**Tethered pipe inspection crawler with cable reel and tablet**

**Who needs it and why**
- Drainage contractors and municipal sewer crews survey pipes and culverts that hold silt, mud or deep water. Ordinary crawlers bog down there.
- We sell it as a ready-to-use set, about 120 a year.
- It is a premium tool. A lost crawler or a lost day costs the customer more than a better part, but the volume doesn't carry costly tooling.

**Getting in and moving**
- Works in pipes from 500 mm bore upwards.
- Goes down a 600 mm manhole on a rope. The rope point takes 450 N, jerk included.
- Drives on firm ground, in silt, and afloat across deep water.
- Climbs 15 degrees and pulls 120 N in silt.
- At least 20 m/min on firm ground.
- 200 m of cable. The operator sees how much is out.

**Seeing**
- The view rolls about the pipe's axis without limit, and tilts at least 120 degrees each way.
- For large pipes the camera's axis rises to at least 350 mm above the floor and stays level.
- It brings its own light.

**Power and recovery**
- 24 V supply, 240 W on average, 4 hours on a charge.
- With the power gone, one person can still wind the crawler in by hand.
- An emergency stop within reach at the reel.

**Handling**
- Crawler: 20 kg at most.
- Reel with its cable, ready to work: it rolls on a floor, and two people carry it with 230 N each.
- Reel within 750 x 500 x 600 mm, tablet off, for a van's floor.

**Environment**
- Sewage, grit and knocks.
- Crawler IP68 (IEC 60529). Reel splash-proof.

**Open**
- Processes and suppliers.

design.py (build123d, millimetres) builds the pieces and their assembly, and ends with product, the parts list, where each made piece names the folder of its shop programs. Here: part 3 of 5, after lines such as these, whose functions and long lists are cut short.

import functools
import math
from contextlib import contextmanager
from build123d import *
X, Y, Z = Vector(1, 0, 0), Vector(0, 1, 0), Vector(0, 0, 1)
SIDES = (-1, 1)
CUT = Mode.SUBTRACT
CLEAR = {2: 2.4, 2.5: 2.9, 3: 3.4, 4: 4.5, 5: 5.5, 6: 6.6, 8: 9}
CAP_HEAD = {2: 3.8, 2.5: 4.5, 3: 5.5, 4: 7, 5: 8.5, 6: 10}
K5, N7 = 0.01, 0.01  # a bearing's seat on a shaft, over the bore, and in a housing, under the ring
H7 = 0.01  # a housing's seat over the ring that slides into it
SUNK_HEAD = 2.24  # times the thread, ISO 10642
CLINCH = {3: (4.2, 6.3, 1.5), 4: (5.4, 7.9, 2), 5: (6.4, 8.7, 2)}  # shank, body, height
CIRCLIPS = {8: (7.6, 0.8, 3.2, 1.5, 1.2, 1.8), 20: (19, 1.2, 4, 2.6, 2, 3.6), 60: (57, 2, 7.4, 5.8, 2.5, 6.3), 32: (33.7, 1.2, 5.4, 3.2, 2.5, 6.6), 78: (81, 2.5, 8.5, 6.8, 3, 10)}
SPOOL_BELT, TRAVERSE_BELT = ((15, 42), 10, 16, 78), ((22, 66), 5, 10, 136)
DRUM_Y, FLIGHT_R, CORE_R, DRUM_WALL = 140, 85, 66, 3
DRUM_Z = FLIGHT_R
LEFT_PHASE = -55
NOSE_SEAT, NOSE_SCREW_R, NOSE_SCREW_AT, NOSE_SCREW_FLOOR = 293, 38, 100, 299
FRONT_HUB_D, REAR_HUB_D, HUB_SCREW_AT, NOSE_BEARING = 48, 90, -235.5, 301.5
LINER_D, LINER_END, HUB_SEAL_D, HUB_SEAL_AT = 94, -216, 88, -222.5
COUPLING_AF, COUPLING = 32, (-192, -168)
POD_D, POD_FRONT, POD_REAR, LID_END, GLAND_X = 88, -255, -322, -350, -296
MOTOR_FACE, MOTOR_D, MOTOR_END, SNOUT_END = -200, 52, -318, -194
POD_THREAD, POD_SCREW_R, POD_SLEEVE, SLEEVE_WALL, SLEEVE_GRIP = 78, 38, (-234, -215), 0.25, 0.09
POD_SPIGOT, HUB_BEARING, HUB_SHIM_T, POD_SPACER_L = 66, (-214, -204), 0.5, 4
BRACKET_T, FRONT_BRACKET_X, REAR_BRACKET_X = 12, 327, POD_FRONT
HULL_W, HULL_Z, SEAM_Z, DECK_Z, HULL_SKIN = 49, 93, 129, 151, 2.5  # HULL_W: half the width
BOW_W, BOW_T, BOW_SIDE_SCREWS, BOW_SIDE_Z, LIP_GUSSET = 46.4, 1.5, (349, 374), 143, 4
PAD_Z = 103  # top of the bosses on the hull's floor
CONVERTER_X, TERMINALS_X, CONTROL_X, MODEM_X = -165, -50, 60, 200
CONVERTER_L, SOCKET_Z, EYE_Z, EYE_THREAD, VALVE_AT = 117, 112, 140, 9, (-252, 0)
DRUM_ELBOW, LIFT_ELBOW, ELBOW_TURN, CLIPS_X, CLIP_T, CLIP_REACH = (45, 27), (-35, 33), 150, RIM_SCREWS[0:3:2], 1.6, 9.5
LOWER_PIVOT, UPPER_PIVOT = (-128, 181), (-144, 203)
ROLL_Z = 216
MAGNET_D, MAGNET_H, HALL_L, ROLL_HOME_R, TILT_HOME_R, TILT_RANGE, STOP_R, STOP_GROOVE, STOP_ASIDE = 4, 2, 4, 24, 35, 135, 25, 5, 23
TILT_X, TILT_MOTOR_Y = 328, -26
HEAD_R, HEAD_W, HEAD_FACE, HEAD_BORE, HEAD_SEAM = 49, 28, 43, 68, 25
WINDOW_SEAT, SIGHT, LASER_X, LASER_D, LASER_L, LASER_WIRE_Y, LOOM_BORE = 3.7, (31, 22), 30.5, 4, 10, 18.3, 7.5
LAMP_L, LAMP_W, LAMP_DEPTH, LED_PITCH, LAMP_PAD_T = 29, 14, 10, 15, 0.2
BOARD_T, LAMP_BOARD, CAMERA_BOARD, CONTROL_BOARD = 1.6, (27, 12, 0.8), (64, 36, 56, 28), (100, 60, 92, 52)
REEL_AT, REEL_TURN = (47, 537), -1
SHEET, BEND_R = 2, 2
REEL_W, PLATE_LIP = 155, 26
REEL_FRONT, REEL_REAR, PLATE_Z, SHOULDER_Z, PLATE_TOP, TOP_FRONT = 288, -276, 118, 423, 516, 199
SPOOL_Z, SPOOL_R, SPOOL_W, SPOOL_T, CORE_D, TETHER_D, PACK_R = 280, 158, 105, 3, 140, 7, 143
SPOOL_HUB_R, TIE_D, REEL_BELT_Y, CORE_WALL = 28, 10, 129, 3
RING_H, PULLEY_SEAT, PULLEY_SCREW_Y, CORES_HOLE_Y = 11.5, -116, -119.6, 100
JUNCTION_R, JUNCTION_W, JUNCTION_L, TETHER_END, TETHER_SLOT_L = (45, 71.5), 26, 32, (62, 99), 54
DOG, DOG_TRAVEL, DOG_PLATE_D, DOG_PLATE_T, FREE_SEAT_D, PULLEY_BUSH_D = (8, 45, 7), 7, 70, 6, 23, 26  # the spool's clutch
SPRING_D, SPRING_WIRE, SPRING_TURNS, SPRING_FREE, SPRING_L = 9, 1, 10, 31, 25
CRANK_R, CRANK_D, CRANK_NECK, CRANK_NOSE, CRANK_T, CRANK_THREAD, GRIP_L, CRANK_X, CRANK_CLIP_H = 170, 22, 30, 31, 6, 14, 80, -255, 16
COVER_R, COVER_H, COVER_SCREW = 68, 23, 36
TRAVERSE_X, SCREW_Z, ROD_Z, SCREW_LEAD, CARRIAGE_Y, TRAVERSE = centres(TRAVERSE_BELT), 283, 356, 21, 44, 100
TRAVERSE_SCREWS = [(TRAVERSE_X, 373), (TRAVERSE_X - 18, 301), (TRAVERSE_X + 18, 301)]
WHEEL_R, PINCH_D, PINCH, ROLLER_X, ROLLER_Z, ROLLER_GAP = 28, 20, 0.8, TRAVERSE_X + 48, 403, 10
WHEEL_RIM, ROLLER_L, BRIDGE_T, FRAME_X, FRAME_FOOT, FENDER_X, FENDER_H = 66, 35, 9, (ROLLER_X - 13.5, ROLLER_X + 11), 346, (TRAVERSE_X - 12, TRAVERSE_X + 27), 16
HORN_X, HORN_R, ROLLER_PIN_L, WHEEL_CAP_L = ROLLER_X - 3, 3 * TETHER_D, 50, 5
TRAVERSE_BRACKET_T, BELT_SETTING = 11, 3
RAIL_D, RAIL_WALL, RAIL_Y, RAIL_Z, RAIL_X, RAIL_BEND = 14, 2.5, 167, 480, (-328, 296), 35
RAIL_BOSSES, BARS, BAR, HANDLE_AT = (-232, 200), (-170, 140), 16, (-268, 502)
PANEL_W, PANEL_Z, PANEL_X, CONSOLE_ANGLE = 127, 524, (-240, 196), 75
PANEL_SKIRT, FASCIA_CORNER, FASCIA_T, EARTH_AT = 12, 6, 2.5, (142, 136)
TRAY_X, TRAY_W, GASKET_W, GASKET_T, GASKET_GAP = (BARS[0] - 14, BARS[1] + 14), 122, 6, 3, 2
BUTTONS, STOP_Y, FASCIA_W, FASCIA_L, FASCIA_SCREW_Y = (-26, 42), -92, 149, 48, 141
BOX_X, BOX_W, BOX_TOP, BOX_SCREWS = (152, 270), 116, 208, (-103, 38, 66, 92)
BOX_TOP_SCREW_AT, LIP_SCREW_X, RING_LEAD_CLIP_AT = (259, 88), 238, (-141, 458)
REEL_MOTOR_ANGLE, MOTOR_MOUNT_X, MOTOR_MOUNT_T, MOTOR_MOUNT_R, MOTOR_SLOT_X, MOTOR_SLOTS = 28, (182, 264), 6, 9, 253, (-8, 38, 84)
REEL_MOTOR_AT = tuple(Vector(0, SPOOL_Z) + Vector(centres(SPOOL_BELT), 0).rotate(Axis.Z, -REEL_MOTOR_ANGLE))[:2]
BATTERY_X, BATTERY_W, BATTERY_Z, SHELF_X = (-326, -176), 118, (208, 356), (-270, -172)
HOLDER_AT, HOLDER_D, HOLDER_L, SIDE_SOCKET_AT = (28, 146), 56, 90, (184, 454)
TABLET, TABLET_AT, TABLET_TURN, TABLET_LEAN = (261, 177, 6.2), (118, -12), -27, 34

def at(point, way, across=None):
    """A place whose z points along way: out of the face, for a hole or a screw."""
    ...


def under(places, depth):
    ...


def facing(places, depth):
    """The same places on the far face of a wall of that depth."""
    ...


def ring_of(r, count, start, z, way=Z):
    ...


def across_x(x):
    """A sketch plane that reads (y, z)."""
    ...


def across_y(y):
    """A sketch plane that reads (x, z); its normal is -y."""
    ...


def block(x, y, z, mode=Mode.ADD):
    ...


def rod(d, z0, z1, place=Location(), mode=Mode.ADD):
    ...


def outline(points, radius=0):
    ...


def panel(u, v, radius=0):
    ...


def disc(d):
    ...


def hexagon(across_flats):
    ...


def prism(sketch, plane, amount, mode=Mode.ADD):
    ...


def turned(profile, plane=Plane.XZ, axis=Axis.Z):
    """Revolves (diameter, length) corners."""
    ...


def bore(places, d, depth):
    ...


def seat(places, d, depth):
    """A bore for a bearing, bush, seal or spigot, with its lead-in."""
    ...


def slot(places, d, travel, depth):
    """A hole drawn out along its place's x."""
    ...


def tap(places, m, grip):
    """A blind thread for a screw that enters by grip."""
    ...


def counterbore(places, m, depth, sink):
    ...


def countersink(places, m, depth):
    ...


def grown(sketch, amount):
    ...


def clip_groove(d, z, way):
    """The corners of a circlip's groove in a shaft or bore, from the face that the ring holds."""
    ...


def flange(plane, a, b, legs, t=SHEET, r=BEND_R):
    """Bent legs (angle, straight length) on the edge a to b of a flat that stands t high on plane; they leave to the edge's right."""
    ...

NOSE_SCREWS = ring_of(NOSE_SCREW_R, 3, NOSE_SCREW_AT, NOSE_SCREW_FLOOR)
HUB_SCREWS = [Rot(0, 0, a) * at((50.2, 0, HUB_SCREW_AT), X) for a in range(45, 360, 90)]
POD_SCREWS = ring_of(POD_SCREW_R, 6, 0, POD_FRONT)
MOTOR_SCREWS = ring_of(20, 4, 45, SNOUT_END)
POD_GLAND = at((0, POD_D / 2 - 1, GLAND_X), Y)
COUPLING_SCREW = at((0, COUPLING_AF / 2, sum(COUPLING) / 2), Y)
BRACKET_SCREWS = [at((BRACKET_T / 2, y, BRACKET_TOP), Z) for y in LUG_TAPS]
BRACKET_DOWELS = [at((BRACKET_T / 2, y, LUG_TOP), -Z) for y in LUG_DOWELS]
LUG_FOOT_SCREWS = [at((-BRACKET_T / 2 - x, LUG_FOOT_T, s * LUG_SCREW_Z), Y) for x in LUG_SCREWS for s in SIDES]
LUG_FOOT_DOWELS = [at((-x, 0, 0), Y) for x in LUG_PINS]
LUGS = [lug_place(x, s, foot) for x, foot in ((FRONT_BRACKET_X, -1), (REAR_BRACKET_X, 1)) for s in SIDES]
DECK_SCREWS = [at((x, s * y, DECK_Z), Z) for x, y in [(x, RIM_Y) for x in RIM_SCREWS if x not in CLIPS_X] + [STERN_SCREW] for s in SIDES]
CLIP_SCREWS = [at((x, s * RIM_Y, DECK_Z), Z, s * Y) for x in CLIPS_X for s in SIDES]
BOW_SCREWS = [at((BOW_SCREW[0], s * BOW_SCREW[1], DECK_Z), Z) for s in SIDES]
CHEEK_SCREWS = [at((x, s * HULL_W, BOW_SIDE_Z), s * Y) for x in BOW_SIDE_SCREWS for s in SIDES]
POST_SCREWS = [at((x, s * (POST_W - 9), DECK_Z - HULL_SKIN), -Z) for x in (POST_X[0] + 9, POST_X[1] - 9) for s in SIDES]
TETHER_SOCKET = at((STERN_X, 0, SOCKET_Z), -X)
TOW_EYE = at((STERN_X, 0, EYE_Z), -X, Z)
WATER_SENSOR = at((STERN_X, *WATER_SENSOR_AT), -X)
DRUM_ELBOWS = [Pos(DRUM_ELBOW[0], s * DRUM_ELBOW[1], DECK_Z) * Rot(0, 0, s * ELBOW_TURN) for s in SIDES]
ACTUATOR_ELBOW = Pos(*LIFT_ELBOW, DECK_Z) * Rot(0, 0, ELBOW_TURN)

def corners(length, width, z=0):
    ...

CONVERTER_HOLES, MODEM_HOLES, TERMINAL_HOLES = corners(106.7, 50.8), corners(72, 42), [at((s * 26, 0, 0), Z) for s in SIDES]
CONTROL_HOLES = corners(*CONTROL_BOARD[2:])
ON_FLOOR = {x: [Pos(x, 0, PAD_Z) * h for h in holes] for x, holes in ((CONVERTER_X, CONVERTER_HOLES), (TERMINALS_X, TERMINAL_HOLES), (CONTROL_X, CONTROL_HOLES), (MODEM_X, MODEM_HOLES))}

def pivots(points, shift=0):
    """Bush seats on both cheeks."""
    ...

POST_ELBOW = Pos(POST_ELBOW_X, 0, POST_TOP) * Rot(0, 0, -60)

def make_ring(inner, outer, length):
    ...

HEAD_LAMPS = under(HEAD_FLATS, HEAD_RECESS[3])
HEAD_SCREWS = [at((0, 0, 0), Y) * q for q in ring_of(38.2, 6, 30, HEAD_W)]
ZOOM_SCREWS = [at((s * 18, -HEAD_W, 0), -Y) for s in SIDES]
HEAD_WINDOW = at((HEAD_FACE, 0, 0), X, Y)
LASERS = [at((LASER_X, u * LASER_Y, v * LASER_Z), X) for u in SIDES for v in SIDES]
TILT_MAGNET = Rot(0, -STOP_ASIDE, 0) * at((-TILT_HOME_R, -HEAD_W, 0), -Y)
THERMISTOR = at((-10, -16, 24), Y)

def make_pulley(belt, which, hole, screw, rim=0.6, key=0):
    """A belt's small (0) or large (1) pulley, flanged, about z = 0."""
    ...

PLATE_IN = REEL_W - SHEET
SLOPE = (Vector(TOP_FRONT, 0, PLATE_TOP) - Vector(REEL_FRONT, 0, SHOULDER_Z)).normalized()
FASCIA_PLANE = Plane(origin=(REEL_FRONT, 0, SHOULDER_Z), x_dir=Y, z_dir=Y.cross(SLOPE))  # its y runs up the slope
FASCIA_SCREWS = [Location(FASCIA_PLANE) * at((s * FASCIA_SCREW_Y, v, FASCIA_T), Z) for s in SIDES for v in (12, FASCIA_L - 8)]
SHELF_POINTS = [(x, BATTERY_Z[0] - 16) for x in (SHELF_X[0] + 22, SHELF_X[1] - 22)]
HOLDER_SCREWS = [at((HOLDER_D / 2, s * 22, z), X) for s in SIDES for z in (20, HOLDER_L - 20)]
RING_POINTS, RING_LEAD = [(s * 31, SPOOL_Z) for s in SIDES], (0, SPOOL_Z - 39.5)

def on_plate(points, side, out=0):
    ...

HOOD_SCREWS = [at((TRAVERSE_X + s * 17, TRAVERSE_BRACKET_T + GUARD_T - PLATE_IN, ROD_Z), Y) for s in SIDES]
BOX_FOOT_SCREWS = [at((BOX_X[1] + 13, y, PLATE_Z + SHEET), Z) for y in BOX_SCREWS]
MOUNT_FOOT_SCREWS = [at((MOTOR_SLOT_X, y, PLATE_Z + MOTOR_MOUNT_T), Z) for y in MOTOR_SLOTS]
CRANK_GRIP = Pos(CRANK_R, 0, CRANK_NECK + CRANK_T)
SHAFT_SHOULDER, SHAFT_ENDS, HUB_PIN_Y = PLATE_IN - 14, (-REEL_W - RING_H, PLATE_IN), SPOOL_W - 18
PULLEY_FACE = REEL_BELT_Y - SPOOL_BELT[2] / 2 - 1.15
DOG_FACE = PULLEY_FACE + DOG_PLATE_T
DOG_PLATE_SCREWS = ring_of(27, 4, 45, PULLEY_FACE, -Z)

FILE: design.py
def make_spool_pulley():
    with BuildPart() as p:
        with Locations((0, 0, REEL_BELT_Y)):
            add(make_pulley(SPOOL_BELT, 1, PULLEY_BUSH_D, None, rim=1))
        bore([at((0, 0, PULLEY_FACE), -Z)], DOG_PLATE_D, DOG_PLATE_T)
        bore(DOG_PLATE_SCREWS, 5, 20)
    return p.part


def make_pulley_bush():
    outer, end = PULLEY_BUSH_D + 0.05, SHAFT_SHOULDER - 0.15
    with BuildPart() as p:
        turned([(FREE_SEAT_D + 0.8, DOG_FACE), (outer - 0.8, DOG_FACE), (outer, DOG_FACE + 0.4), (outer, end), (FREE_SEAT_D, end), (FREE_SEAT_D, DOG_FACE + 0.4)])
    return p.part


def make_clutch_spring():
    """As fitted, its ends ground."""
    with BuildPart() as p:
        with BuildLine():
            coil = Helix(SPRING_L / SPRING_TURNS, SPRING_L, (SPRING_D - SPRING_WIRE) / 2)
        sweep(Plane(origin=coil @ 0, z_dir=coil % 0) * disc(SPRING_WIRE), coil, is_frenet=True)
        for ends in ((-SPRING_WIRE, 0.01), (SPRING_L - 0.01, SPRING_L + SPRING_WIRE)):
            block((-SPRING_D, SPRING_D), (-SPRING_D, SPRING_D), ends, CUT)
    return p.part


def make_crank_spindle():
    """Along z from the shoulder that meets the shaft's end. Winding in tightens its M14 x 1.5."""
    m, end = CRANK_THREAD, CRANK_NECK + CRANK_T
    with BuildPart() as p:
        turned([(0, -CRANK_NOSE), (8, -CRANK_NOSE), (9, 0.5 - CRANK_NOSE), (9, -12), (m - 2, -12), (m, -11), (m, -3), (m - 2.3, -3), (m - 2.3, 0), (CRANK_D, 0), (CRANK_D, CRANK_NECK),
                (13.9, CRANK_NECK), (13.9, end - 1), (11.9, end), (0, end)])
    return p.part


def make_crank_arm():
    with BuildPart() as p:
        with BuildSketch(Plane.XY.offset(CRANK_NECK)):
            SlotCenterPoint((CRANK_R / 2, 0), (0, 0), 28)
            Circle(7, mode=CUT)
        extrude(amount=CRANK_T)
        bore([CRANK_GRIP], 8.2, CRANK_T)
    return p.part


def make_crank_grip():
    end = GRIP_L - 0.2
    with BuildPart() as p:
        turned([(10.2, 0.2), (CRANK_D - 3, 0.2), (CRANK_D, 1.7), (CRANK_D, end - 1.5), (CRANK_D - 3, end), (10.2, end)])
    return p.part


def make_tool_clip():
    """It grips a bar that runs along x; the origin lies under its screw."""
    t, h = 0.6, CRANK_CLIP_H
    side = [(5.4, t), (5.4, h), (8, h + 7), (11, h + 14)]
    with BuildPart() as p:
        for more, mode in ((t, Mode.ADD), (0, CUT)):
            half = [(u + more, v - more) for u, v in side]
            prism(outline(half + [(-u, v) for u, v in half[::-1]]) + Pos(0, h) * disc(CRANK_D - 0.08 + 2 * more), across_x(-6), 12, mode)
        bore([Pos(0, 0, t)], CLEAR[4], t)
    return p.part


HUB_BOLTS = ring_of(SPOOL_HUB_R, 4, 45, SPOOL_W + SPOOL_T)
TIE_SCREWS = ring_of((CORE_D - TIE_D) / 2 - 0.1, 4, 45, SPOOL_W + SPOOL_T)
JUNCTION_SCREWS = [Pos(r, 5, SPOOL_W + SPOOL_T) for r in (JUNCTION_R[0] + 6, JUNCTION_R[1] - 8)]


def make_spool_hub():
    with BuildPart() as p:
        turned([(25, SPOOL_W), (72, SPOOL_W), (72, SPOOL_W - 10), (42, SPOOL_W - 10), (42, SPOOL_W - 26), (25, SPOOL_W - 26)])
        bore(under(HUB_BOLTS, SPOOL_T), 6, 10)
        bore([at((0, -21, HUB_PIN_Y), -Y)], 6, 12)
        bore([at((36, 0, CORES_HOLE_Y), X)], 6.5, 25)  # for the tether's cores
    return p.part


def make_spool_flange():
    """Beyond the hub nothing stands proud of its outer face, which passes the guards."""
    with BuildPart() as p:
        with BuildSketch(Plane.XY.offset(SPOOL_W)):
            Circle(SPOOL_R)
            Circle(12.7, mode=CUT)
            with PolarLocations(112, 6, 15):
                SlotOverall(54, 44, mode=CUT)
        extrude(amount=SPOOL_T)
        bore(HUB_BOLTS, CLEAR[6], SPOOL_T)
        countersink(TIE_SCREWS + JUNCTION_SCREWS, 4, SPOOL_T)
    return p.part


def make_tie_bar():
    with BuildPart() as p:
        rod(TIE_D, -SPOOL_W, SPOOL_W)
        tap([at((0, 0, s * SPOOL_W), s * Z) for s in SIDES], 4, 13)
    return p.part

def make_spool_core():
    """The junction box's lid lies in a notch of its near end, and the tether rises from it through a slot."""
    half, beyond = JUNCTION_W / 2 + 0.3, SPOOL_W + 10
    with BuildPart() as p:
        turned([(CORE_D, -SPOOL_W), (CORE_D + 2 * CORE_WALL, -SPOOL_W), (CORE_D + 2 * CORE_WALL, SPOOL_W), (CORE_D, SPOOL_W)])
        for across, start in (((-half, half), SPOOL_W - JUNCTION_L - 0.3), ((-TETHER_SLOT_L, 0), TETHER_END[1] - 6)):
            prism(panel(across, (start, beyond), 4.2), across_x(0), CORE_D, CUT)
    return p.part


def make_junction_box():
    """Inside the core, on the near flange."""
    r, z = TETHER_END
    with BuildPart() as p:
        prism(panel((-JUNCTION_W / 2, JUNCTION_W / 2), (SPOOL_W - JUNCTION_L, SPOOL_W), 4), across_x(JUNCTION_R[0]), JUNCTION_R[1] - JUNCTION_R[0])
        rod(11, 0, 8, at((r, -JUNCTION_W / 2, z), -Y))  # its cord grip
        bore(under(JUNCTION_SCREWS, SPOOL_T), 4, 10)
    return p.part


def make_tether_pack():
    """The wound cable."""
    turns, inner, edge = 2 * SPOOL_W // TETHER_D, CORE_D + 2 * CORE_WALL, SPOOL_W - 0.1
    ridges = [(2 * (PACK_R - sunk), TETHER_D * (k + 0.5 - turns / 2) + z) for k in range(turns) for sunk, z in ((1, -3.2), (0, -1), (0, 1), (1, 3.2))]
    with BuildPart() as p:
        turned([(inner, -edge), (2 * PACK_R - 2, -edge), *ridges, (2 * PACK_R - 2, edge), (inner, edge)])
    return p.part


def make_flat_slip_ring():
    """z runs outward from the side plate."""
    with BuildPart() as p:
        turned([(34.4, 0), (70, 0), (70, 3), (52, 3), (52, 7), (34.4, 7)])
        block((-7, 7), (-26, -19), (3, 14))  # its terminals
        bore([at((x, 0, 3), Z) for x, z in RING_POINTS], CLEAR[4], 3)
    return p.part


RING_SCREW = at((17, 0, RING_H - 2.4), X)


def make_flat_slip_rotor():
    with BuildPart() as p:
        turned([(20, 0.5), (34, 0.5), (34, RING_H), (20, RING_H)])
        block((-16, -11), (-5, 5), (RING_H, RING_H + 4))  # its terminals
        bore([RING_SCREW], 3, 8)
    return p.part


ROUND_COVER_SCREWS = corners(2 * COVER_SCREW, 2 * COVER_SCREW, COVER_H)


def make_round_cover():
    with BuildPart() as p:
        turned([(89, 0), (2 * COVER_R, 0), (2 * COVER_R, COVER_H - 8), (2 * COVER_R - 14, COVER_H), (0, COVER_H), (0, COVER_H - 2.5), (89, COVER_H - 2.5)])
        counterbore(ROUND_COVER_SCREWS, 5, COVER_H, 13)
    return p.part


def make_plug_holder():
    """A cup with a flat back, on +x."""
    r = HOLDER_D / 2
    with BuildPart() as p:
        with BuildSketch():
            Circle(r)
            Rectangle(r, HOLDER_D, align=(Align.MIN, Align.CENTER))
        extrude(amount=HOLDER_L)
        bore([at((-1, 0, HOLDER_L), Z)], HOLDER_D - 10, HOLDER_L - 15)
        bore([at((-1, 0, 0), -Z)], 8.5, 15)  # drain
        tap(HOLDER_SCREWS, 4, 8)
    return p.part


def make_side_socket():
    with BuildPart() as p:
        turned([(0, 0), (34, 0), (34, 12), (31, 14), (24, 14), (24, 39), (22, 40), (14, 40), (14, 22), (0, 22)])
        tap([at((0, 0, 0), -Z)], 6, 14)
    return p.part


def make_traverse_bracket():
    """x and y as on the reel's side from the screw's axis, z inward from the side plate; it seats a 6901 bearing and the rod."""
    t = TRAVERSE_BRACKET_T
    with BuildPart() as p:
        with BuildSketch():
            add(outline([(-12, -22), (12, -22), (26, -8), (26, 66), (8, 100), (-8, 100), (-26, 66), (-26, -8)], 10))
            add(panel((-13, 13), (25, 59), 8), mode=CUT)
        extrude(amount=t)
        seat([at((0, 0, t), Z)], 24 + H7, 6)
        bore([at((0, 0, t), Z)], 20, t)
        seat([at((0, ROD_Z - SCREW_Z, t), Z)], 12, t - 3)
        bore([at((x - TRAVERSE_X, z - SCREW_Z, t), Z) for x, z in TRAVERSE_SCREWS], 5, t)
        bore([at((q.position.X - TRAVERSE_X, ROD_Z - SCREW_Z, t), Z) for q in HOOD_SCREWS], 4, t)
    return p.part


def make_guide_rod():
    end = PLATE_IN - 3
    with BuildPart() as p:
        turned([(0, -end), (11, -end), (12, 0.5 - end), (12, end - 0.5), (11, end), (0, end)])
    return p.part


def make_reversing_screw():
    """Crossed grooves of both hands."""
    turns, shoulder, end = 10, PLATE_IN - TRAVERSE_BRACKET_T, PLATE_IN - 5
    with BuildPart() as p:
        for d, half in ((18, REEL_BELT_Y - 7), (15, shoulder), (12, end)):
            rod(d, -half, half)
        block((6.5, 9), (-7, 7), (-REEL_BELT_Y - 5, -REEL_BELT_Y + 5), CUT)
        for hand in SIDES:
            root = 6.7 + hand / 10
            for turn in range(-turns // 2, turns // 2):
                helix = lambda r, dz: [Vector(r, 0, SCREW_LEAD * (turn + k / 24) + dz).rotate(Axis.Z, 45 + hand * 15 * k) for k in range(25)]
                rails = [Edge.make_spline(helix(*corner), parameters=list(range(25))) for corner in ((root, -1.6), (10, -1.9), (10, 1.9), (root, 1.6))]
                faces = [Face.make_surface_from_curves(a, b) for a, b in zip(rails, rails[1:] + rails[:1])]
                add(Solid(Shell(faces + [Face(Wire.make_polygon([e @ k for e in rails])) for k in (0, 1)])).fix(), mode=CUT)
    return p.part


NUT_Y = (CARRIAGE_Y - 14, CARRIAGE_Y + 16)
CARRIAGE_IN, CARRIAGE_T = NUT_Y[1], 10
NUT_SCREWS = [at((TRAVERSE_X + u * 13, CARRIAGE_IN + CARRIAGE_T, SCREW_Z + v * 13), Y) for u in SIDES for v in SIDES]
PINCH_Z = ROD_Z + WHEEL_R + TETHER_D + PINCH_D / 2 - PINCH
PINCH_AXLE = at((TRAVERSE_X, CARRIAGE_IN, PINCH_Z), -Y)
ROLLER_AXLES = [at((ROLLER_X, CARRIAGE_Y + s * ROLLER_GAP, ROLLER_Z), -Z) for s in SIDES]
FRAME_SCREWS = [at((x, CARRIAGE_IN + CARRIAGE_T, z), Y) for x, z in ((FRAME_X[0] + 4.5, FRAME_FOOT + 6), *((x - s * 4.5, ROLLER_Z + BRIDGE_T / 2) for s, x in zip(SIDES, FRAME_X)))]
FENDER_SCREWS = [at((TRAVERSE_X + x, CARRIAGE_IN + CARRIAGE_T, SCREW_Z + 21 + FENDER_H / 2), Y) for x in (-5, 13)]
NUT_FACE_SCREWS = facing(NUT_SCREWS, CARRIAGE_T + NUT_Y[1] - NUT_Y[0])
ENCODER = at((TRAVERSE_X, CARRIAGE_IN, ROD_Z - 23), -Y)


def make_traverse_nut():
    with BuildPart() as p:
        prism(panel((TRAVERSE_X - 21, TRAVERSE_X + 21), (SCREW_Z - 21, SCREW_Z + 21), 3), across_y(NUT_Y[1]), NUT_Y[1] - NUT_Y[0])
        block((TRAVERSE_X + 21, TRAVERSE_X + 28), (NUT_Y[0] + 2, NUT_Y[1] - 2), (SCREW_Z - 20, SCREW_Z + 20))  # the pawl's cap
        bore([at((TRAVERSE_X + 28, sum(NUT_Y) / 2, SCREW_Z), X)], 12, 3)
        bore([at((TRAVERSE_X, NUT_Y[1], SCREW_Z), Y)], 18.1, 40)
        bore(under(NUT_SCREWS, CARRIAGE_T), 4, 10)
        bore(NUT_FACE_SCREWS, 3, 6)
    return p.part


def make_carriage():
    outer, top, front = CARRIAGE_IN + CARRIAGE_T, ROLLER_Z + BRIDGE_T, FRAME_X[1] - TRAVERSE_X
    rim = [(-20, SCREW_Z - 20), (20, SCREW_Z - 20), (20, ROD_Z - 34), (45, FRAME_FOOT), (45, ROLLER_Z - 8), (front, ROLLER_Z), (front, top), (-10, top), (-20, ROD_Z + 15)]
    with BuildPart() as p:
        prism(outline([(TRAVERSE_X + x, z) for x, z in rim], 4.2), across_y(outer), CARRIAGE_T)
        bore([at((TRAVERSE_X, outer, SCREW_Z), Y)], 21, CARRIAGE_T)
        seat([at((TRAVERSE_X, CARRIAGE_IN, ROD_Z), -Y)], 20, CARRIAGE_T)
        bore(NUT_SCREWS + FRAME_SCREWS + FENDER_SCREWS, CLEAR[4], CARRIAGE_T)
        bore([PINCH_AXLE], 5, CARRIAGE_T)
        bore([ENCODER], 8, CARRIAGE_T)
    return p.part


def make_roller_frame():
    """It holds each roller's pin at both ends. Its slot is open below: hauling from a manhole, the tether turns down over the measuring wheel, and leads aside round the horns."""
    half, gap, top = CARRIAGE_IN - CARRIAGE_Y, TETHER_D / 2 + 1, ROLLER_Z + BRIDGE_T
    width = (CARRIAGE_Y - half, CARRIAGE_Y + half)
    with BuildPart() as p:
        block(FRAME_X, width, (FRAME_FOOT, top))
        block((ROLLER_X - 7, FRAME_X[1]), width, (ROLLER_Z - ROLLER_L, ROLLER_Z), CUT)
        prism(panel((CARRIAGE_Y - gap, CARRIAGE_Y + gap), (FRAME_FOOT - 10, ROLLER_Z - 1), 4.2), across_x(FRAME_X[0]), FRAME_X[1] - FRAME_X[0], CUT)
        with BuildSketch(Plane.XY.offset(FRAME_FOOT)):
            add(panel((HORN_X, FRAME_X[1]), width))
            with Locations(*((HORN_X, CARRIAGE_Y + s * (gap + HORN_R)) for s in SIDES)):
                Circle(HORN_R, mode=CUT)
        extrude(amount=ROLLER_Z - ROLLER_L - FRAME_FOOT, mode=CUT)
        seat(facing(ROLLER_AXLES, BRIDGE_T), 6, ROLLER_PIN_L + 1)
        tap(under(FRAME_SCREWS, CARRIAGE_T), 4, 8)
    return p.part


def make_fender():
    """It keeps a slack tether out of the gap between the wheel and the nut."""
    (rear, front), foot = FENDER_X, SCREW_Z + 21
    with BuildPart() as p:
        prism(outline([(rear, foot), (front, foot), (front, foot + 6), (front - 4, foot + FENDER_H), (rear, foot + FENDER_H)], 1.5), across_y(NUT_Y[1]), NUT_Y[1] - NUT_Y[0])
        tap(under(FENDER_SCREWS, CARRIAGE_T), 4, 8)
    return p.part


def make_carriage_sleeve():
    """Along z from the measuring wheel's middle: it slides on the rod, and carries the wheel's two 6804 bearings."""
    inner = CARRIAGE_IN - CARRIAGE_Y
    with BuildPart() as p:
        turned([(12.05, -10.5), (19, -10.5), (20 + K5, -10), *clip_groove(20 + K5, -7, -1)[::-1], (20 + K5, 7), (23.5, 7), (23.5, inner), (20.04, inner), (20.04, inner + CARRIAGE_T - 0.5), (19, inner + CARRIAGE_T), (12.05, inner + CARRIAGE_T)])
    return p.part


def make_measuring_wheel():
    """Its groove beds the tether. The cap sets its circlip out of the plane of the sleeve's."""
    clip, bed = -7 - WHEEL_CAP_L, TETHER_D / 2 + 0.2
    with BuildPart() as p:
        turned([(33, clip - 3.5), (39, clip - 3.5), (43, -9), (WHEEL_RIM, -9), (WHEEL_RIM, 9), (29, 9), (29, 7), (32 - N7, 7), *clip_groove(32 - N7, clip, -1), (32 - N7, clip - 3)])
        with BuildSketch(Plane.XZ) as groove:
            tip = WHEEL_R + bed - bed * math.sqrt(2)
            Polygon((tip, 0), (tip + 8, -8), (tip + 8, 8), align=None)
            fillet(groove.vertices().sort_by(Axis.X)[0], bed)
        revolve(axis=Axis.Z, mode=CUT)
    return p.part


def make_wheel_cap():
    """It bears on the outer ring, clears the lugs of the sleeve's circlip, and keeps dirt from the bearings."""
    with BuildPart() as p:
        turned([(29, 0), (31.9, 0), (31.9, WHEEL_CAP_L), (14, WHEEL_CAP_L), (14, WHEEL_CAP_L - 1), (29, WHEEL_CAP_L - 1)])
    return p.part


def make_shoulder_screw(d, length):
    """ISO 7379, standing on its shoulder."""
    m, grip, head, height = {6: (5, 9, 10, 4.5), 10: (8, 13, 16, 7)}[d]
    with BuildPart() as p:
        turned([(0, -grip), (m, -grip), (m, 0), (d - 0.02, 0), (d - 0.02, length), (head, length), (head, length + height), (0, length + height)])
        prism(hexagon(d / 2), Plane.XY.offset(length + height), -0.55 * height, CUT)
    return p.part


def make_guide_roller():
    end = ROLLER_L - 0.15
    with BuildPart() as p:
        turned([(6.1, 0.15), (11, 0.15), (12, 0.65), (12, end - 0.5), (11, end), (6.1, end)])
    return p.part


def make_pinch_roller():
    with BuildPart() as p:
        turned([(6.1, 0.1), (10, 0.1), (10, 12.5), (PINCH_D, 12.5), (PINCH_D, 19.5), (10, 19.5), (10, 19.9), (6.1, 19.9)])
    return p.part


def make_length_sensor():
    with BuildPart() as p:
        turned([(0, -CARRIAGE_T), (8, -CARRIAGE_T), (8, 0), (12, 0), (12, 4), (0, 4)])
    return p.part


REEL_MOTOR = at((REEL_MOTOR_AT[0], BOX_W - MOTOR_MOUNT_T, REEL_MOTOR_AT[1]), Y)
MOTOR_PULLEY = REEL_BELT_Y - REEL_MOTOR.position.Y
REEL_MOTOR_HOLES = ring_of(26, 4, 45, 0)


def make_reel_motor():
    with BuildPart() as p:
        turned([(0, -200), (60, -200), (63, -197), (63, -95), (62, -95), (62, 0), (38, 0), (38, 4), (14.2, 4), (14.2, -10), (0, -10)])
        bore(REEL_MOTOR_HOLES, 5, 10)
    return p.part


def make_reel_motor_shaft():
    with BuildPart() as p:
        rod(14, -10, MOTOR_PULLEY + 10)
        prism(panel((-2.5, 2.5), (MOTOR_PULLEY - 8, MOTOR_PULLEY + 8), 2.49), across_y(4), -5, CUT)
    return p.part


def make_motor_mount():
    """An angle that slides on its slots to set the belt, and closes the drive box's far end."""
    t, plane, (rear, front) = MOTOR_MOUNT_T, across_y(BOX_W), MOTOR_MOUNT_X
    knee = PLATE_Z + t + MOTOR_MOUNT_R
    with BuildPart() as p:
        prism(panel(MOTOR_MOUNT_X, (knee, BOX_TOP - 5)), plane, t)
        flange(plane, (rear, knee), (front, knee), [(90, BOX_W - MOTOR_SLOTS[0])], t, MOTOR_MOUNT_R)
        bore(facing([REEL_MOTOR], 0), 38.5, t)
        countersink([REEL_MOTOR * q for q in under(REEL_MOTOR_HOLES, -t)], 5, t)
        slot(MOUNT_FOOT_SCREWS, CLEAR[6], 2 * BELT_SETTING, t)
    return p.part


BOX_LEAD_HOLE = at((BOX_X[0] + 90, -BOX_W, 160), -Y)
BOX_TOP_SCREW = Pos(*BOX_TOP_SCREW_AT, BOX_TOP)


def make_drive_box():
    bend, (rear, front) = SHEET + BEND_R, BOX_X
    plane, drop = Plane.XY.offset(BOX_TOP - SHEET), BOX_TOP - PLATE_Z
    with BuildPart() as p:
        prism(panel((rear + bend, front - bend), (bend - BOX_W, BOX_W)), plane, SHEET)
        flange(plane, (front - bend, bend - BOX_W), (front - bend, BOX_W), [(-90, drop - 2 * bend), (90, 18)])
        flange(plane, (rear + bend, BOX_W), (rear + bend, bend - BOX_W), [(-90, 30)])
        flange(plane, (rear + bend, bend - BOX_W), (front - bend, bend - BOX_W), [(-90, drop - bend)])
        bore(BOX_FOOT_SCREWS, CLEAR[4], SHEET)
        bore([BOX_LEAD_HOLE], 16, SHEET)
        bore([BOX_TOP_SCREW], CLINCH[3][0], SHEET)
    return p.part


BATTERY_SCREWS = [at((sum(SHELF_X) / 2, s * (BATTERY_W + 12), BATTERY_Z[0] + 6), Z) for s in SIDES]


def make_battery_shelf():
    bend, plane = SHEET + BEND_R, Plane.XY.offset(BATTERY_Z[0] - SHEET)
    rim = [(SHELF_X[0] + bend, bend - PLATE_IN), (SHELF_X[1] - bend, bend - PLATE_IN), (SHELF_X[1] - bend, PLATE_IN - bend), (SHELF_X[0] + bend, PLATE_IN - bend)]
    with BuildPart() as p:
        prism(outline(rim), plane, SHEET)
        for a, b in zip(rim, rim[1:] + rim[:1]):
            flange(plane, a, b, [(-90, 24)])
        bore([q for s in SIDES for q in on_plate(SHELF_POINTS, s, -SHEET)], CLINCH[5][0], SHEET)
        bore(under(BATTERY_SCREWS, 6), CLINCH[5][0], SHEET)
    return p.part


def make_battery():
    low, high = BATTERY_Z
    with BuildPart() as p:
        prism(panel(BATTERY_X, (-BATTERY_W, BATTERY_W), 12), Plane.XY.offset(low), high - low - 26)
        prism(panel((BATTERY_X[0] - 3, BATTERY_X[1] + 3), (-BATTERY_W - 3, BATTERY_W + 3), 15), Plane.XY.offset(high - 26), 26)
        fillet(p.edges().group_by(Axis.Z)[-1], 9)
        prism(panel((sum(BATTERY_X) / 2 - 22, sum(BATTERY_X) / 2 + 22), (high - 20, high - 7), 5), across_y(BATTERY_W + 3), 2 * BATTERY_W + 6, CUT)  # grip
        for screw in BATTERY_SCREWS:
            prism(panel((-15, 15), (-14, 14), 4), screw, -6)
        bore(BATTERY_SCREWS, CLEAR[5], 6)
    return p.part


def make_thumb_screw():
    with BuildPart() as p:
        turned([(0, -12), (5, -12), (5, 0), (10, 0), (10, 7.5), (20, 7.5), (20, 11.5), (0, 11.5)])
    return p.part


TRAY_Z, PANEL_POST_Y, BAR_TOP = RAIL_Z + BAR / 2 + SHEET, 112, RAIL_Z + BAR / 2


def make_cross_bar():
    with BuildPart() as p:
        block((-BAR / 2, BAR / 2), (-PLATE_IN, PLATE_IN), (-BAR / 2, BAR / 2))
        tap([at((0, s * PLATE_IN, 0), s * Y) for s in SIDES], 6, 10)
        bore([at((0, s * PANEL_POST_Y, BAR / 2), Z) for s in SIDES], 4, BAR)
    return p.part


def make_handle():
    with BuildPart() as p:
        rod(22, -PLATE_IN, PLATE_IN)
        tap([at((0, 0, s * PLATE_IN), s * Z) for s in SIDES], 6, 10)
    return p.part


BOOSTER, ROUTER, SPOOL_DRIVER, CONTACTOR = (150, 90, 30, corners(140, 80), 3), (90, 60, 18, corners(80, 50), 3), (100, 70, 26, corners(90, 60), 3), (56, 36, 28, corners(46, 0)[::2], 3)
FUSE_BLOCK = (56, 36, 24, corners(46, 0)[::2], 3)
ON_TRAY = {"booster": ((-85, -64), BOOSTER[3]), "router": ((-112, 76), ROUTER[3]), "modem": ((-20, 70), MODEM_HOLES), "driver": ((65, -70), SPOOL_DRIVER[3]),
           "contactor": ((0, 5), CONTACTOR[3]), "fuses": ((-84, 5), FUSE_BLOCK[3]), "board": ((78, 62), CONTROL_HOLES)}
PANEL_POSTS = [at((x, s * PANEL_POST_Y, TRAY_Z), Z) for x in BARS for s in SIDES]
TRAY_GLANDS = [at((x, y, BAR_TOP), -Z) for x, y in ((-148, -6), (-148, 15), (-148, 36), (112, -12), (112, 12))]
ANTENNA, POWER_GLAND = at((-50, 108, BAR_TOP), -Z), at((86, -12, BAR_TOP), -Z)


def make_tray():
    """A pan, its corners closed with seam sealer."""
    bend, plane, (rear, front), top = SHEET + BEND_R, Plane.XY.offset(BAR_TOP), TRAY_X, PANEL_Z - GASKET_GAP
    rim = [(rear + bend, bend - TRAY_W), (front - bend, bend - TRAY_W), (front - bend, TRAY_W - bend), (rear + bend, TRAY_W - bend)]
    with BuildPart() as p:
        prism(outline(rim), plane, SHEET)
        for a, b in zip(rim, rim[1:] + rim[:1]):
            flange(plane, a, b, [(90, top - BAR_TOP - bend)])
        for s, x in zip(SIDES, TRAY_X):  # the walls run on to meet at the corners
            block((rear + SHEET + 0.2, front - SHEET - 0.2), (s * TRAY_W, s * (TRAY_W - SHEET)), (BAR_TOP + bend, top))
            block((x, x - s * SHEET), (SHEET + 0.2 - TRAY_W, TRAY_W - SHEET - 0.2), (BAR_TOP + bend, top))
        bore(PANEL_POSTS, CLEAR[4], SHEET)
        bore([Pos(*place, TRAY_Z) * h for place, holes in ON_TRAY.values() for h in holes], CLINCH[3][0], SHEET)
        bore(TRAY_GLANDS, 12.3, SHEET)
        bore([POWER_GLAND], 16.3, SHEET)
        bore([ANTENNA], 10.3, SHEET)
    return p.part


def make_panel_gasket():
    """A strip under the top panel, which the tray's rim squeezes by a third."""
    edge = panel((TRAY_X[0] - 1, TRAY_X[1] + 1), (-TRAY_W - 1, TRAY_W + 1))
    with BuildPart() as p:
        prism(edge - grown(edge, -GASKET_W), Plane.XY.offset(PANEL_Z), -GASKET_T)
    return p.part


def make_antenna():
    """It hangs outside the metal pan."""
    with BuildPart() as p:
        turned([(0, -8), (10, -8), (10, 0), (16, 0), (16, 5), (11, 8), (9, 44), (7, 45), (0, 45)])
    return p.part


def on_console(y, down):
    """A place on the top panel's sloping face, down from its bend."""
    return Pos(PANEL_X[1], y, PANEL_Z - BEND_R) * Rot(0, CONSOLE_ANGLE, 0) * Pos(down, 0, BEND_R + SHEET)


BUTTON_PLACES, STOP_PLACE = [on_console(y, 28) for y in BUTTONS], on_console(STOP_Y, 36)
LIP_SCREW = Pos(LIP_SCREW_X, 0, on_console(0, 58).position.Z - BEND_R * (1 - math.cos(math.radians(CONSOLE_ANGLE))))


def make_top_panel():
    plane, w, (rear, front) = Plane.XY.offset(PANEL_Z), PANEL_W - SHEET - BEND_R, PANEL_X
    with BuildPart() as p:
        prism(panel(PANEL_X, (-w, w)), plane, SHEET)
        flange(plane, (front, -w), (front, w), [(-CONSOLE_ANGLE, 58), (CONSOLE_ANGLE, 30)])
        flange(plane, (rear, w), (rear, -w), [(-90, 30)])
        flange(plane, (rear, -w), (front, -w), [(-90, PANEL_SKIRT)])
        flange(plane, (front, w), (rear, w), [(-90, PANEL_SKIRT)])
        bore(under(PANEL_POSTS, TRAY_Z - PANEL_Z - SHEET), CLEAR[4], SHEET)
        bore(BUTTON_PLACES + [STOP_PLACE], 22.3, SHEET)
        bore([LIP_SCREW], CLINCH[4][0], SHEET)
    return p.part


def make_fascia():
    lean, lip = math.degrees(math.asin(-SLOPE.X)), FASCIA_W - FASCIA_CORNER
    end = [(lip, -0.5), (FASCIA_W, FASCIA_CORNER), (FASCIA_W, FASCIA_L - FASCIA_CORNER / 2), (FASCIA_W - FASCIA_CORNER / 2, FASCIA_L)]
    with BuildPart() as p:
        prism(outline(end + [(-u, v) for u, v in end[::-1]]), FASCIA_PLANE, FASCIA_T)
        flange(FASCIA_PLANE, (-lip, -0.5), (lip, -0.5), [(-lean, 11.5)], FASCIA_T, FASCIA_T)
        bore(FASCIA_SCREWS, CLEAR[4], FASCIA_T)
    return p.part


def make_push_button():
    with BuildPart() as p:
        turned([(0, -32), (18, -32), (18, -18), (22, -18), (22, 0), (30, 0), (30, 3), (27, 6), (22, 6), (22, 4), (0, 4)])
    return p.part


def make_stop_body():
    with BuildPart() as p:
        turned([(0, -40), (20, -40), (20, -18), (22, -18), (22, 0), (34, 0), (34, 4), (30, 12), (0, 12)])
    return p.part


def make_stop_head():
    with BuildPart() as p:
        turned([(0, 12), (18, 12), (18, 18), (40, 20), (40, 31), (0, 31)])
        fillet(p.edges().group_by(Axis.Z)[-1], 6)
    return p.part


RAIL_MIDDLE, RAIL_REACH = sum(RAIL_X) / 2, (RAIL_X[1] - RAIL_X[0]) / 2


def make_rail_half():
    """A U that opens toward -x, with a hole for a boss in each leg's inner wall."""
    with BuildPart() as p:
        with BuildLine() as path:
            FilletPolyline((0, -RAIL_Y), (RAIL_REACH, -RAIL_Y), (RAIL_REACH, RAIL_Y), (0, RAIL_Y), radius=RAIL_BEND)
        sweep(across_x(0) * Pos(-RAIL_Y, 0) * (disc(RAIL_D) - disc(RAIL_D - 2 * RAIL_WALL)), path.wire())
        bore([at((RAIL_BOSSES[1] - RAIL_MIDDLE, s * (RAIL_Y - RAIL_D / 2), 0), -s * Y) for s in SIDES], 8, RAIL_D / 2)
    return p.part


def make_rail_boss():
    """z runs outward from the side plate."""
    collar = RAIL_Y - RAIL_D / 2 - REEL_W
    with BuildPart() as p:
        turned([(0, 0), (12, 0), (12, collar), (7.9, collar), (7.9, collar + 7.5), (6.9, collar + 8), (0, collar + 8)])
        tap([at((0, 0, 0), -Z)], 5, 8)
    return p.part


def make_tablet():
    with BuildPart() as p:
        prism(panel((-TABLET[0] / 2, TABLET[0] / 2), (4, 4 + TABLET[1]), 8), Plane.XY.offset(2.5), TABLET[2])
    return p.part


def make_tablet_case():
    """The tray leans back on its lower edge, and its flap is folded out behind as a leg."""
    width, height = TABLET[0] / 2 + 4, TABLET[1] + 8
    lean = math.radians(TABLET_LEAN)
    with BuildPart() as p:
        with Locations(Rot(90 - TABLET_LEAN, 0, 0)):
            add(extrude(panel((-width, width), (0, height), 9), amount=10, mode=Mode.PRIVATE))
        prism(panel((4 - width, width - 4), (4, height - 4), 8), Rot(90 - TABLET_LEAN, 0, 0) * Pos(0, 0, 2.5), 8, CUT)
        for u, v in (((-width, width), (38, height - 34)), ((-25, 15), (0, 5)), *(((s * 55, s * 112), (height - 5, height)) for s in SIDES)):  # the rim stands only as lips
            prism(panel(u, v), Rot(90 - TABLET_LEAN, 0, 0) * Pos(0, 0, 5), 6, CUT)
        top = ((height - 1) * math.sin(lean), (height - 1) * math.cos(lean))
        prism(outline([(top[0] - 4, top[1] - 2), (top[0] + 1, top[1] + 2), (top[0] + 62, 0), (top[0] + 58, 0)]), across_x(9 - width), 2 * width - 18)
    return p.part


# ---------------------------------------------------------------- standard parts

def make_screw(kind, m, length):
    """ISO 4762 cap, ISO 7380 button, ISO 10642 countersunk and ISO 4026 set screws, ISO 4017 bolts."""
    lead = 0.12 * m
    shank = [(0, -length), (m - 2 * lead, -length), (m, lead - length)]
    head, top = {"Cap screw": ([(m, 0), (CAP_HEAD.get(m), 0), (CAP_HEAD.get(m), 0.9 * m), (CAP_HEAD.get(m, 0) - 0.2 * m, m)], m),
                 "Button screw": ([(m, 0), (min(1.9 * m, 10.5), 0), (min(1.9 * m, 10.5), 0.1 * m), (1.55 * m, 0.32 * m), (0.8 * m, 0.55 * m)], 0.55 * m),
                 "Sunk screw": ([(m, -0.62 * m), (SUNK_HEAD * m, 0)], 0), "Set screw": ([(m, 0)], 0), "Bolt": ([(m, 0)], 0)}[kind]
    with BuildPart() as p:
        turned(shank + head + [(0, top)])
        if kind == "Bolt":
            prism(hexagon(13), Plane.XY, 5.3)
        else:
            prism(hexagon((0.8 if kind == "Cap screw" else 0.5 if kind == "Set screw" else 0.6) * m), Plane.XY.offset(top), -0.42 * m, CUT)
    return p.part


def make_nut(m, across_flats, height):
    with BuildPart() as p:
        prism(hexagon(across_flats), Plane.XY, height)
        rod(m, 0, height, mode=CUT)
    return p.part


def make_lock_nut(m, across_flats, hexagon_h, height):
    with BuildPart() as p:
        prism(hexagon(across_flats), Plane.XY, hexagon_h)
        rod(0.94 * across_flats, hexagon_h, height)
        rod(m, 0, height, mode=CUT)
    return p.part


def make_clinch_nut(m):
    shank, body, height = CLINCH[m]
    with BuildPart() as p:
        turned([(m, -0.9), (shank, -0.9), (shank, 0), (body, 0), (body, height), (m, height)])
    return p.part


def make_stud_standoff(m, across_flats, height, stud):
    with BuildPart() as p:
        prism(hexagon(across_flats), Plane.XY, height)
        rod(m, -stud, 0)
        rod(m, height - min(8, height - 0.5), height, mode=CUT)
    return p.part


def make_bearing_ring(size, outer):
    """The seals go with the outer ring, and lie 0.3 under its faces."""
    d, outside, width = size
    race, land = (d + share * (outside - d) for share in (0.32, 0.72))
    with BuildPart() as p:
        turned([(race + 0.1, 0.3), (land, 0.3), (land, 0), (outside, 0), (outside, width), (land, width), (land, width - 0.3), (race + 0.1, width - 0.3)] if outer else [(d, 0), (race, 0), (race, width), (d, width)])
    return p.part


def make_lip_seal(d, outside, width):
    wall = (outside - d) / 2
    with BuildPart() as p:
        turned([(outside, 0), (outside, width), (outside - 0.5 * wall, width), (outside - 0.5 * wall, 0.25 * width), (d + 0.8 * wall, 0.25 * width), (d + 0.7 * wall, 0.85 * width),
                (d, 0.8 * width), (d, 0.6 * width), (d + 0.4 * wall, 0)])
    return p.part


def make_wear_sleeve(d, span):
    return make_ring(d - 2 * SLEEVE_WALL, d, span[1] - span[0])


def make_circlip(size):
    """As it lies in its groove, the lugs on +x."""
    groove, t, lug, back, hole, gap = CIRCLIPS[size]
    out = math.copysign(1, size - groove)
    band = lambda a, b: b - a if out > 0 else a - b
    eye_r, eye_y = groove / 2 + out * (lug - hole), gap / 2 + hole
    with BuildPart() as p:
        with BuildSketch():
            add(band(disc(groove), Pos(-0.2 * out * back, 0) * disc(groove + 1.6 * out * back)))
            add(band(disc(groove), disc(groove + 2 * out * lug)) & panel((0, groove), (-eye_y - hole, eye_y + hole)))
            add(panel((0, groove), (-gap / 2, gap / 2)), mode=CUT)
        extrude(amount=t)
        bore([Pos(math.sqrt(eye_r ** 2 - eye_y ** 2), s * eye_y, t) for s in SIDES], hole, t)
    return p.part


def make_lead_bush():
    with BuildPart() as p:
        turned([(6, 1), (10, 1), (10, 0), (8.5, 0), (8.5, -10), (9.5, -10), (8, -12), (6, -12)])
    return p.part


def make_o_ring(inner, cord):
    with BuildPart() as p:
        Torus((inner + cord) / 2, cord / 2)
    return p.part


def make_laid_o_ring(path, cord):
    """An O-ring as it lies on the floor of the groove that cord_groove cuts."""
    wire = path.faces()[0].outer_wire().moved(Pos(0, 0, -0.25 * cord))
    with BuildPart() as p:
        sweep(Plane(origin=wire @ 0, z_dir=wire % 0) * disc(cord), wire)
    return p.part


# ---------------------------------------------------------------- assembly: where each copy stands, on which body, and in which order

PLACES, BODIES, JOINS, STEPS = {}, {"frame": []}, [], [[]]
CAMERA = Pos(0, 0, ROLL_Z)
HEAD = CAMERA * Pos(TILT_X, 0, 0)
REEL = Pos(*REEL_AT, 0) * Rot(0, 0, REEL_TURN)
BEARINGS = {"6004": (20, 42, 12), "6802": (15, 24, 5), "6804": (20, 32, 7), "6901": (12, 24, 6), "6806": (30, 42, 7), "6812": (60, 78, 10)}


def point(place, xyz=(0, 0, 0)):
    return [round(v, 3) for v in (place * Pos(*xyz)).position]


def way_of(place, way=Z):
    return [round(v, 5) for v in (place * Pos(*way)).position - place.position]


def copy(piece, body, place):
    PLACES.setdefault(piece, []).append(place)
    BODIES.setdefault(body, []).append(name := f"{piece}-{len(PLACES[piece])}")
    return name


def body_of(name):
    return next(body for body, names in BODIES.items() if name in names)


def step(names, way=None, travel=60, **how):
    STEPS[-1].append({"put": names, **({"from": list(way), "travel": travel} if way is not None else {}), **how})


def put(piece, body, place, way=None, travel=60, join=None, **how):
    """One copy, which comes from way in its own coordinates; join: (the other copy, the kind)."""
    step([name := copy(piece, body, place)], None if way is None else way_of(place, way), travel, **how)
    if join:
        JOINS.append([name, *join])
    return name


def put_each(piece, body, places, travel, join=None):
    """Copies that come along their own z; those that come the same way make one step."""
    ways, names = {}, []
    for place in places:
        names.append(copy(piece, body, place))
        ways.setdefault(tuple(round(v, 4) + 0 for v in way_of(place)), []).append(names[-1])
    for way, some in ways.items():
        step(some, way, travel)
    JOINS.extend([name, *join] for name in names if join)
    return names


def screws(kind, m, length, body, frame, places):
    return put_each(f"{kind} M{m}x{length}", body, [frame * p for p in places], length + 4)


def unit(parts, place, way, travel=60):
    """The parts (piece, body, turn) of one bought unit, which go in together."""
    step(names := [copy(piece, body, place * Rot(0, 0, turn)) for piece, body, turn in parts], way_of(place, way), travel)
    return names


def bearing(size, shaft_body, housing_body, place, way, housing, travel=40):
    inner, outer = unit([(f"Bearing {size} inner ring", shaft_body, 0), (f"Bearing {size} outer ring", housing_body, 0)], place, way, travel)
    JOINS.append([outer, housing, "press"])
    return inner


def shaft_bearing(size, shaft, housing_body, place, way):
    """Pressed up to the shoulder while the shaft can still stand on the anvil; its outer ring later slides into an H7 seat."""
    inner, _ = unit([(f"Bearing {size} inner ring", body_of(shaft), 0), (f"Bearing {size} outer ring", housing_body, 0)], place, way, 30)
    JOINS.append([inner, shaft, "press"])


@contextmanager
def aside(name, way=None, travel=100, **how):
    """What is put inside the block is built aside, and then fitted as one."""
    STEPS.append([])
    yield
    steps = STEPS.pop()
    steps[0] = {"put": steps[0]["put"]}
    STEPS[-1].append({"group": name, "steps": steps})
    step([f"@{name}"], way, travel, **how)


def through_wall(piece, nut, body, places, wall):
    put_each(piece, body, places, 20)
    put_each(nut, body, facing(places, wall), 10)


def fill_valve(body, place, wall):
    put("Bonded seal", body, place, Z, 10)
    put("Fill valve", body, place * Pos(0, 0, 1), Z, 20)
    put_each("Thin nut M6", body, facing([place], wall), 10)


def lamp(body, place, housing):
    pad = put("Thermal pad", body, place * Pos(0, 0, -LAMP_DEPTH), Z, 20, (housing, "glue"))
    put("Lamp board", body, place * Pos(0, 0, LAMP_PAD_T - LAMP_DEPTH), Z, 20, (pad, "glue"))
    reflector = put("Reflector", body, place, Z, 20)
    JOINS.append([put("Lamp glass", body, place, Z, 10, (housing, "glue")), reflector, "glue"])

def build_hull():
    here = Location()
    hull = put("Hull", "frame", here)
    for piece, x in (("Converter", CONVERTER_X), ("Terminal block", TERMINALS_X), ("Modem", MODEM_X)):
        put(piece, "frame", Pos(x, 0, PAD_Z), Z)
        screws("Cap screw", 3, 8, "frame", here, under(ON_FLOOR[x], -3))
    put("Control board", "frame", Pos(CONTROL_X, 0, PAD_Z), Z)
    screws("Button screw", 3, 6, "frame", here, under(ON_FLOOR[CONTROL_X], -BOARD_T))
    put("Tether socket", "frame", TETHER_SOCKET, Z, 30)
    put("Water sensor", "frame", WATER_SENSOR, Z, 30)
    for place in LUGS:
        put_each("Dowel 4x10", "frame", [place * q for q in under(LUG_FOOT_DOWELS, 5)], 12, (hull, "press"))
        put("Lug", "frame", place, Y, 30)
        screws("Button screw", 5, 20, "frame", place, LUG_FOOT_SCREWS)
    put("Hull seal", "frame", Pos(0, 0, SEAM_Z), Z, 20)
    with aside("deck", Z):
        put("Deck", "frame", here)
        with aside("lift post", Z):
            post = put("Lift post", "frame", here)
            put("Post seal", "frame", at((0, 0, DECK_Z), -Z), Z, 20)
            put_each("Lift bush", "frame", pivots([LOWER_PIVOT, UPPER_PIVOT]), 20, (post, "press"))
            through_wall("Elbow", "Connector nut M12", "frame", [POST_ELBOW], HULL_SKIN)
        screws("Cap screw", 4, 10, "frame", here, POST_SCREWS)
        through_wall("Elbow", "Connector nut M12", "frame", [ACTUATOR_ELBOW], HULL_SKIN)
        through_wall("Drum elbow", "Connector nut M20", "frame", DRUM_ELBOWS, HULL_SKIN)
        fill_valve("frame", Pos(*VALVE_AT, DECK_Z), HULL_SKIN)
        put("Tow eye", "frame", TOW_EYE, Z, 20)
        with aside("bow", -Z, 40):
            bow = put("Bow plate", "frame", here)
            put_each("Clinch nut M3", "frame", facing(CHEEK_SCREWS, HULL_W - BOW_W + BOW_T), 10, (bow, "press"))
        screws("Button screw", 3, 6, "frame", here, CHEEK_SCREWS)
    screws("Sunk screw", 4, 30, "frame", here, DECK_SCREWS)
    put_each("Cable clip 7", "frame", CLIP_SCREWS, 20)
    screws("Cap screw", 4, 30, "frame", here, BOW_SCREWS + under(CLIP_SCREWS, -CLIP_T))
    put("Tether plug", "frame", TETHER_SOCKET, Z, 30)


def drum_axis(side):
    return at((0, side * DRUM_Y, DRUM_Z), X, Y)


def build_drum(side):
    hand = "Right" if side < 0 else "Left"
    body, axis, phase = f"{hand.lower()} drum", drum_axis(side), LEFT_PHASE * (side > 0)
    turning = axis * Rot(0, 0, phase)
    bracket = lambda x: Pos(x + BRACKET_T * (side < 0), 0, 0) * Rot(0, 0, 180 * (side < 0))
    dowels = lambda x, piece: put_each("Dowel 4x10", "frame", [bracket(x) * q for q in under(BRACKET_DOWELS, 5)], 12, (piece, "press"))
    with aside(body, path=[[0, 0, 30], [0, side * 150, 0]]):
        pod = put("Motor pod", "frame", axis)
        unit([("Drum motor", "frame", 0), ("Drum motor shaft", body, phase)], axis, -Z, 170)
        screws("Sealing sunk screw", 5, 12, "frame", axis, MOTOR_SCREWS)
        put("Lip seal 12x19x3", "frame", axis * Pos(0, 0, SNOUT_END - 3), Z, 40, (pod, "press"))
        put("Drum driver", "frame", axis, -Z, 30)
        screws("Cap screw", 3, 8, "frame", axis, ring_of(19, 2, 0, MOTOR_END - 4, -Z))
        put("Gland", "frame", axis * POD_GLAND, Z, 20)
        with aside(f"{body} lid", -X, 40):
            put("Pod lid", "frame", axis)
            put("O-ring 77x2", "frame", axis * Pos(0, 0, POD_REAR + 2.9), Z, 20)
        with aside(f"{body} rear bracket", X, 100):
            dowels(REAR_BRACKET_X, put("Rear bracket", "frame", bracket(REAR_BRACKET_X)))
        screws("Sunk screw", 4, 18, "frame", axis, under(POD_SCREWS, -BRACKET_T))
        put("Wear sleeve 65", "frame", axis * Pos(0, 0, POD_SLEEVE[0]), Z, 80, (pod, "press"))
        with aside(f"{body} rear hub", X):
            hub = put("Rear hub", body, turning)
            for z in (-216, -224):
                put("Lip seal 65x80x8", body, turning * at((0, 0, z), -Z), Z, 40, (hub, "press"))
            inner = bearing("6812", "frame", body, turning * Pos(0, 0, HUB_BEARING[0]), Z, hub)
            put("Hub shim", body, turning * Pos(0, 0, HUB_BEARING[1]), Z, 20)
            put("Bore circlip 78", body, turning * Pos(0, 0, HUB_BEARING[1] + HUB_SHIM_T), Z, 20, (hub, "snap"))
            put("O-ring 84x2.5", body, turning * Pos(0, 0, HUB_SEAL_AT), Z, 40)
        JOINS.append([inner, pod, "press"])
        put("Pod spacer", "frame", axis * Pos(0, 0, HUB_BEARING[1]), Z, 50)
        put("Shaft circlip 60", "frame", axis * Pos(0, 0, HUB_BEARING[1] + POD_SPACER_L), Z, 50, (pod, "snap"))
        put("Key 4x20", body, turning * Pos(0, 3.5, sum(COUPLING) / 2), Y, 20)
        put("Coupling", body, turning, Z, 40)
        screws("Set screw", 4, 8, body, turning, under([COUPLING_SCREW], 0.5))
        with aside(f"{body} shell", X, 110):
            front = put(f"{hand} drum front", body, turning)
            nose = turning * Rot(0, 0, (180 - 2 * NOSE_SCREW_AT) * (side > 0))
            with aside(f"{body} front hub", -X, 300):
                hub = put("Front hub", body, nose)
                bearing("6804", "frame", body, nose * Pos(0, 0, NOSE_BEARING), Z, hub)
                for z in (NOSE_BEARING + 7, NOSE_BEARING + 14):
                    put("Lip seal 20x35x7", body, nose * Pos(0, 0, z), Z, 40, (hub, "press"))
            JOINS.append([hub, front, "glue"])
            screws("Cap screw", 4, 12, body, nose, NOSE_SCREWS)
            with aside(f"{body} rear half", -X, 230):
                rear = put(f"{hand} drum rear", body, turning, join=(front, "glue"))
                put("Foam core", body, turning * Pos(0, 0, COUPLING[1] + 6), Z, 240, (rear, "glue"))
                put("Drum liner", body, turning, -Z, 40, (rear, "glue"))
        screws("Sunk screw", 3, 10, body, turning, HUB_SCREWS)
        with aside(f"{body} front bracket", X, 40):
            dowels(FRONT_BRACKET_X, put("Front bracket", "frame", bracket(FRONT_BRACKET_X)))
            put("Front axle", "frame", axis, -Z, 40)
            put("Thin nut M12", "frame", axis * Pos(0, 0, FRONT_BRACKET_X + BRACKET_T), Z, 20)
    for x in (REAR_BRACKET_X, FRONT_BRACKET_X):
        screws("Button screw", 4, 22, "frame", bracket(x), BRACKET_SCREWS)
    cap = axis * Pos(0, 0, FRONT_BRACKET_X + BRACKET_T)
    put("Nose cap", "frame", cap, Z, 30)
    screws("Cap screw", 5, 16, "frame", cap, [Pos(0, 0, 20)])


def build_head():
    head = put("Head", "head", HEAD)
    put("Zoom module", "head", HEAD, Y, 70)
    screws("Sealing sunk screw", 2.5, 16, "head", HEAD, ZOOM_SCREWS)
    for piece in ("Laser", "Port glass"):
        put_each(piece, "head", [HEAD * q for q in LASERS], 25, (head, "glue"))
    put("Thermistor", "head", HEAD * THERMISTOR, Z, 50, (head, "glue"))
    put("Home magnet", "head", HEAD * TILT_MAGNET * Pos(0, 0, -MAGNET_H), Z, 10, (head, "glue"))
    ledge = HEAD * HEAD_WINDOW * Pos(0, 0, -WINDOW_SEAT)
    with aside("window", X, 20):  # bonded to the head on its ledge and all round its rim, with the heater on its dry side
        glass = put("Window glass", "head", ledge, join=(head, "glue"))
        put("Window heater", "head", ledge, -Z, 10, (glass, "glue"))
    JOINS.append([put("Window bezel", "head", ledge * Pos(0, 0, 3), Z, 20, (glass, "glue")), head, "glue"])
    for place in HEAD_LAMPS:
        lamp("head", HEAD * place, head)
    with aside("head cover", Y, 30):
        cover = put("Head cover", "head", HEAD)
        put("O-ring 65.7x1.5", "head", HEAD * at((0, 22.1, 0), -Y), Z, 20)
    screws("Sunk screw", 2.5, 8, "head", HEAD, HEAD_SCREWS)
    for s, face in zip(SIDES, (head, cover)):  # they keep silt from the seals
        put("Tilt felt", "head", HEAD * at((0, s * HEAD_W, 0), s * Y), Z, 10, (face, "glue"))
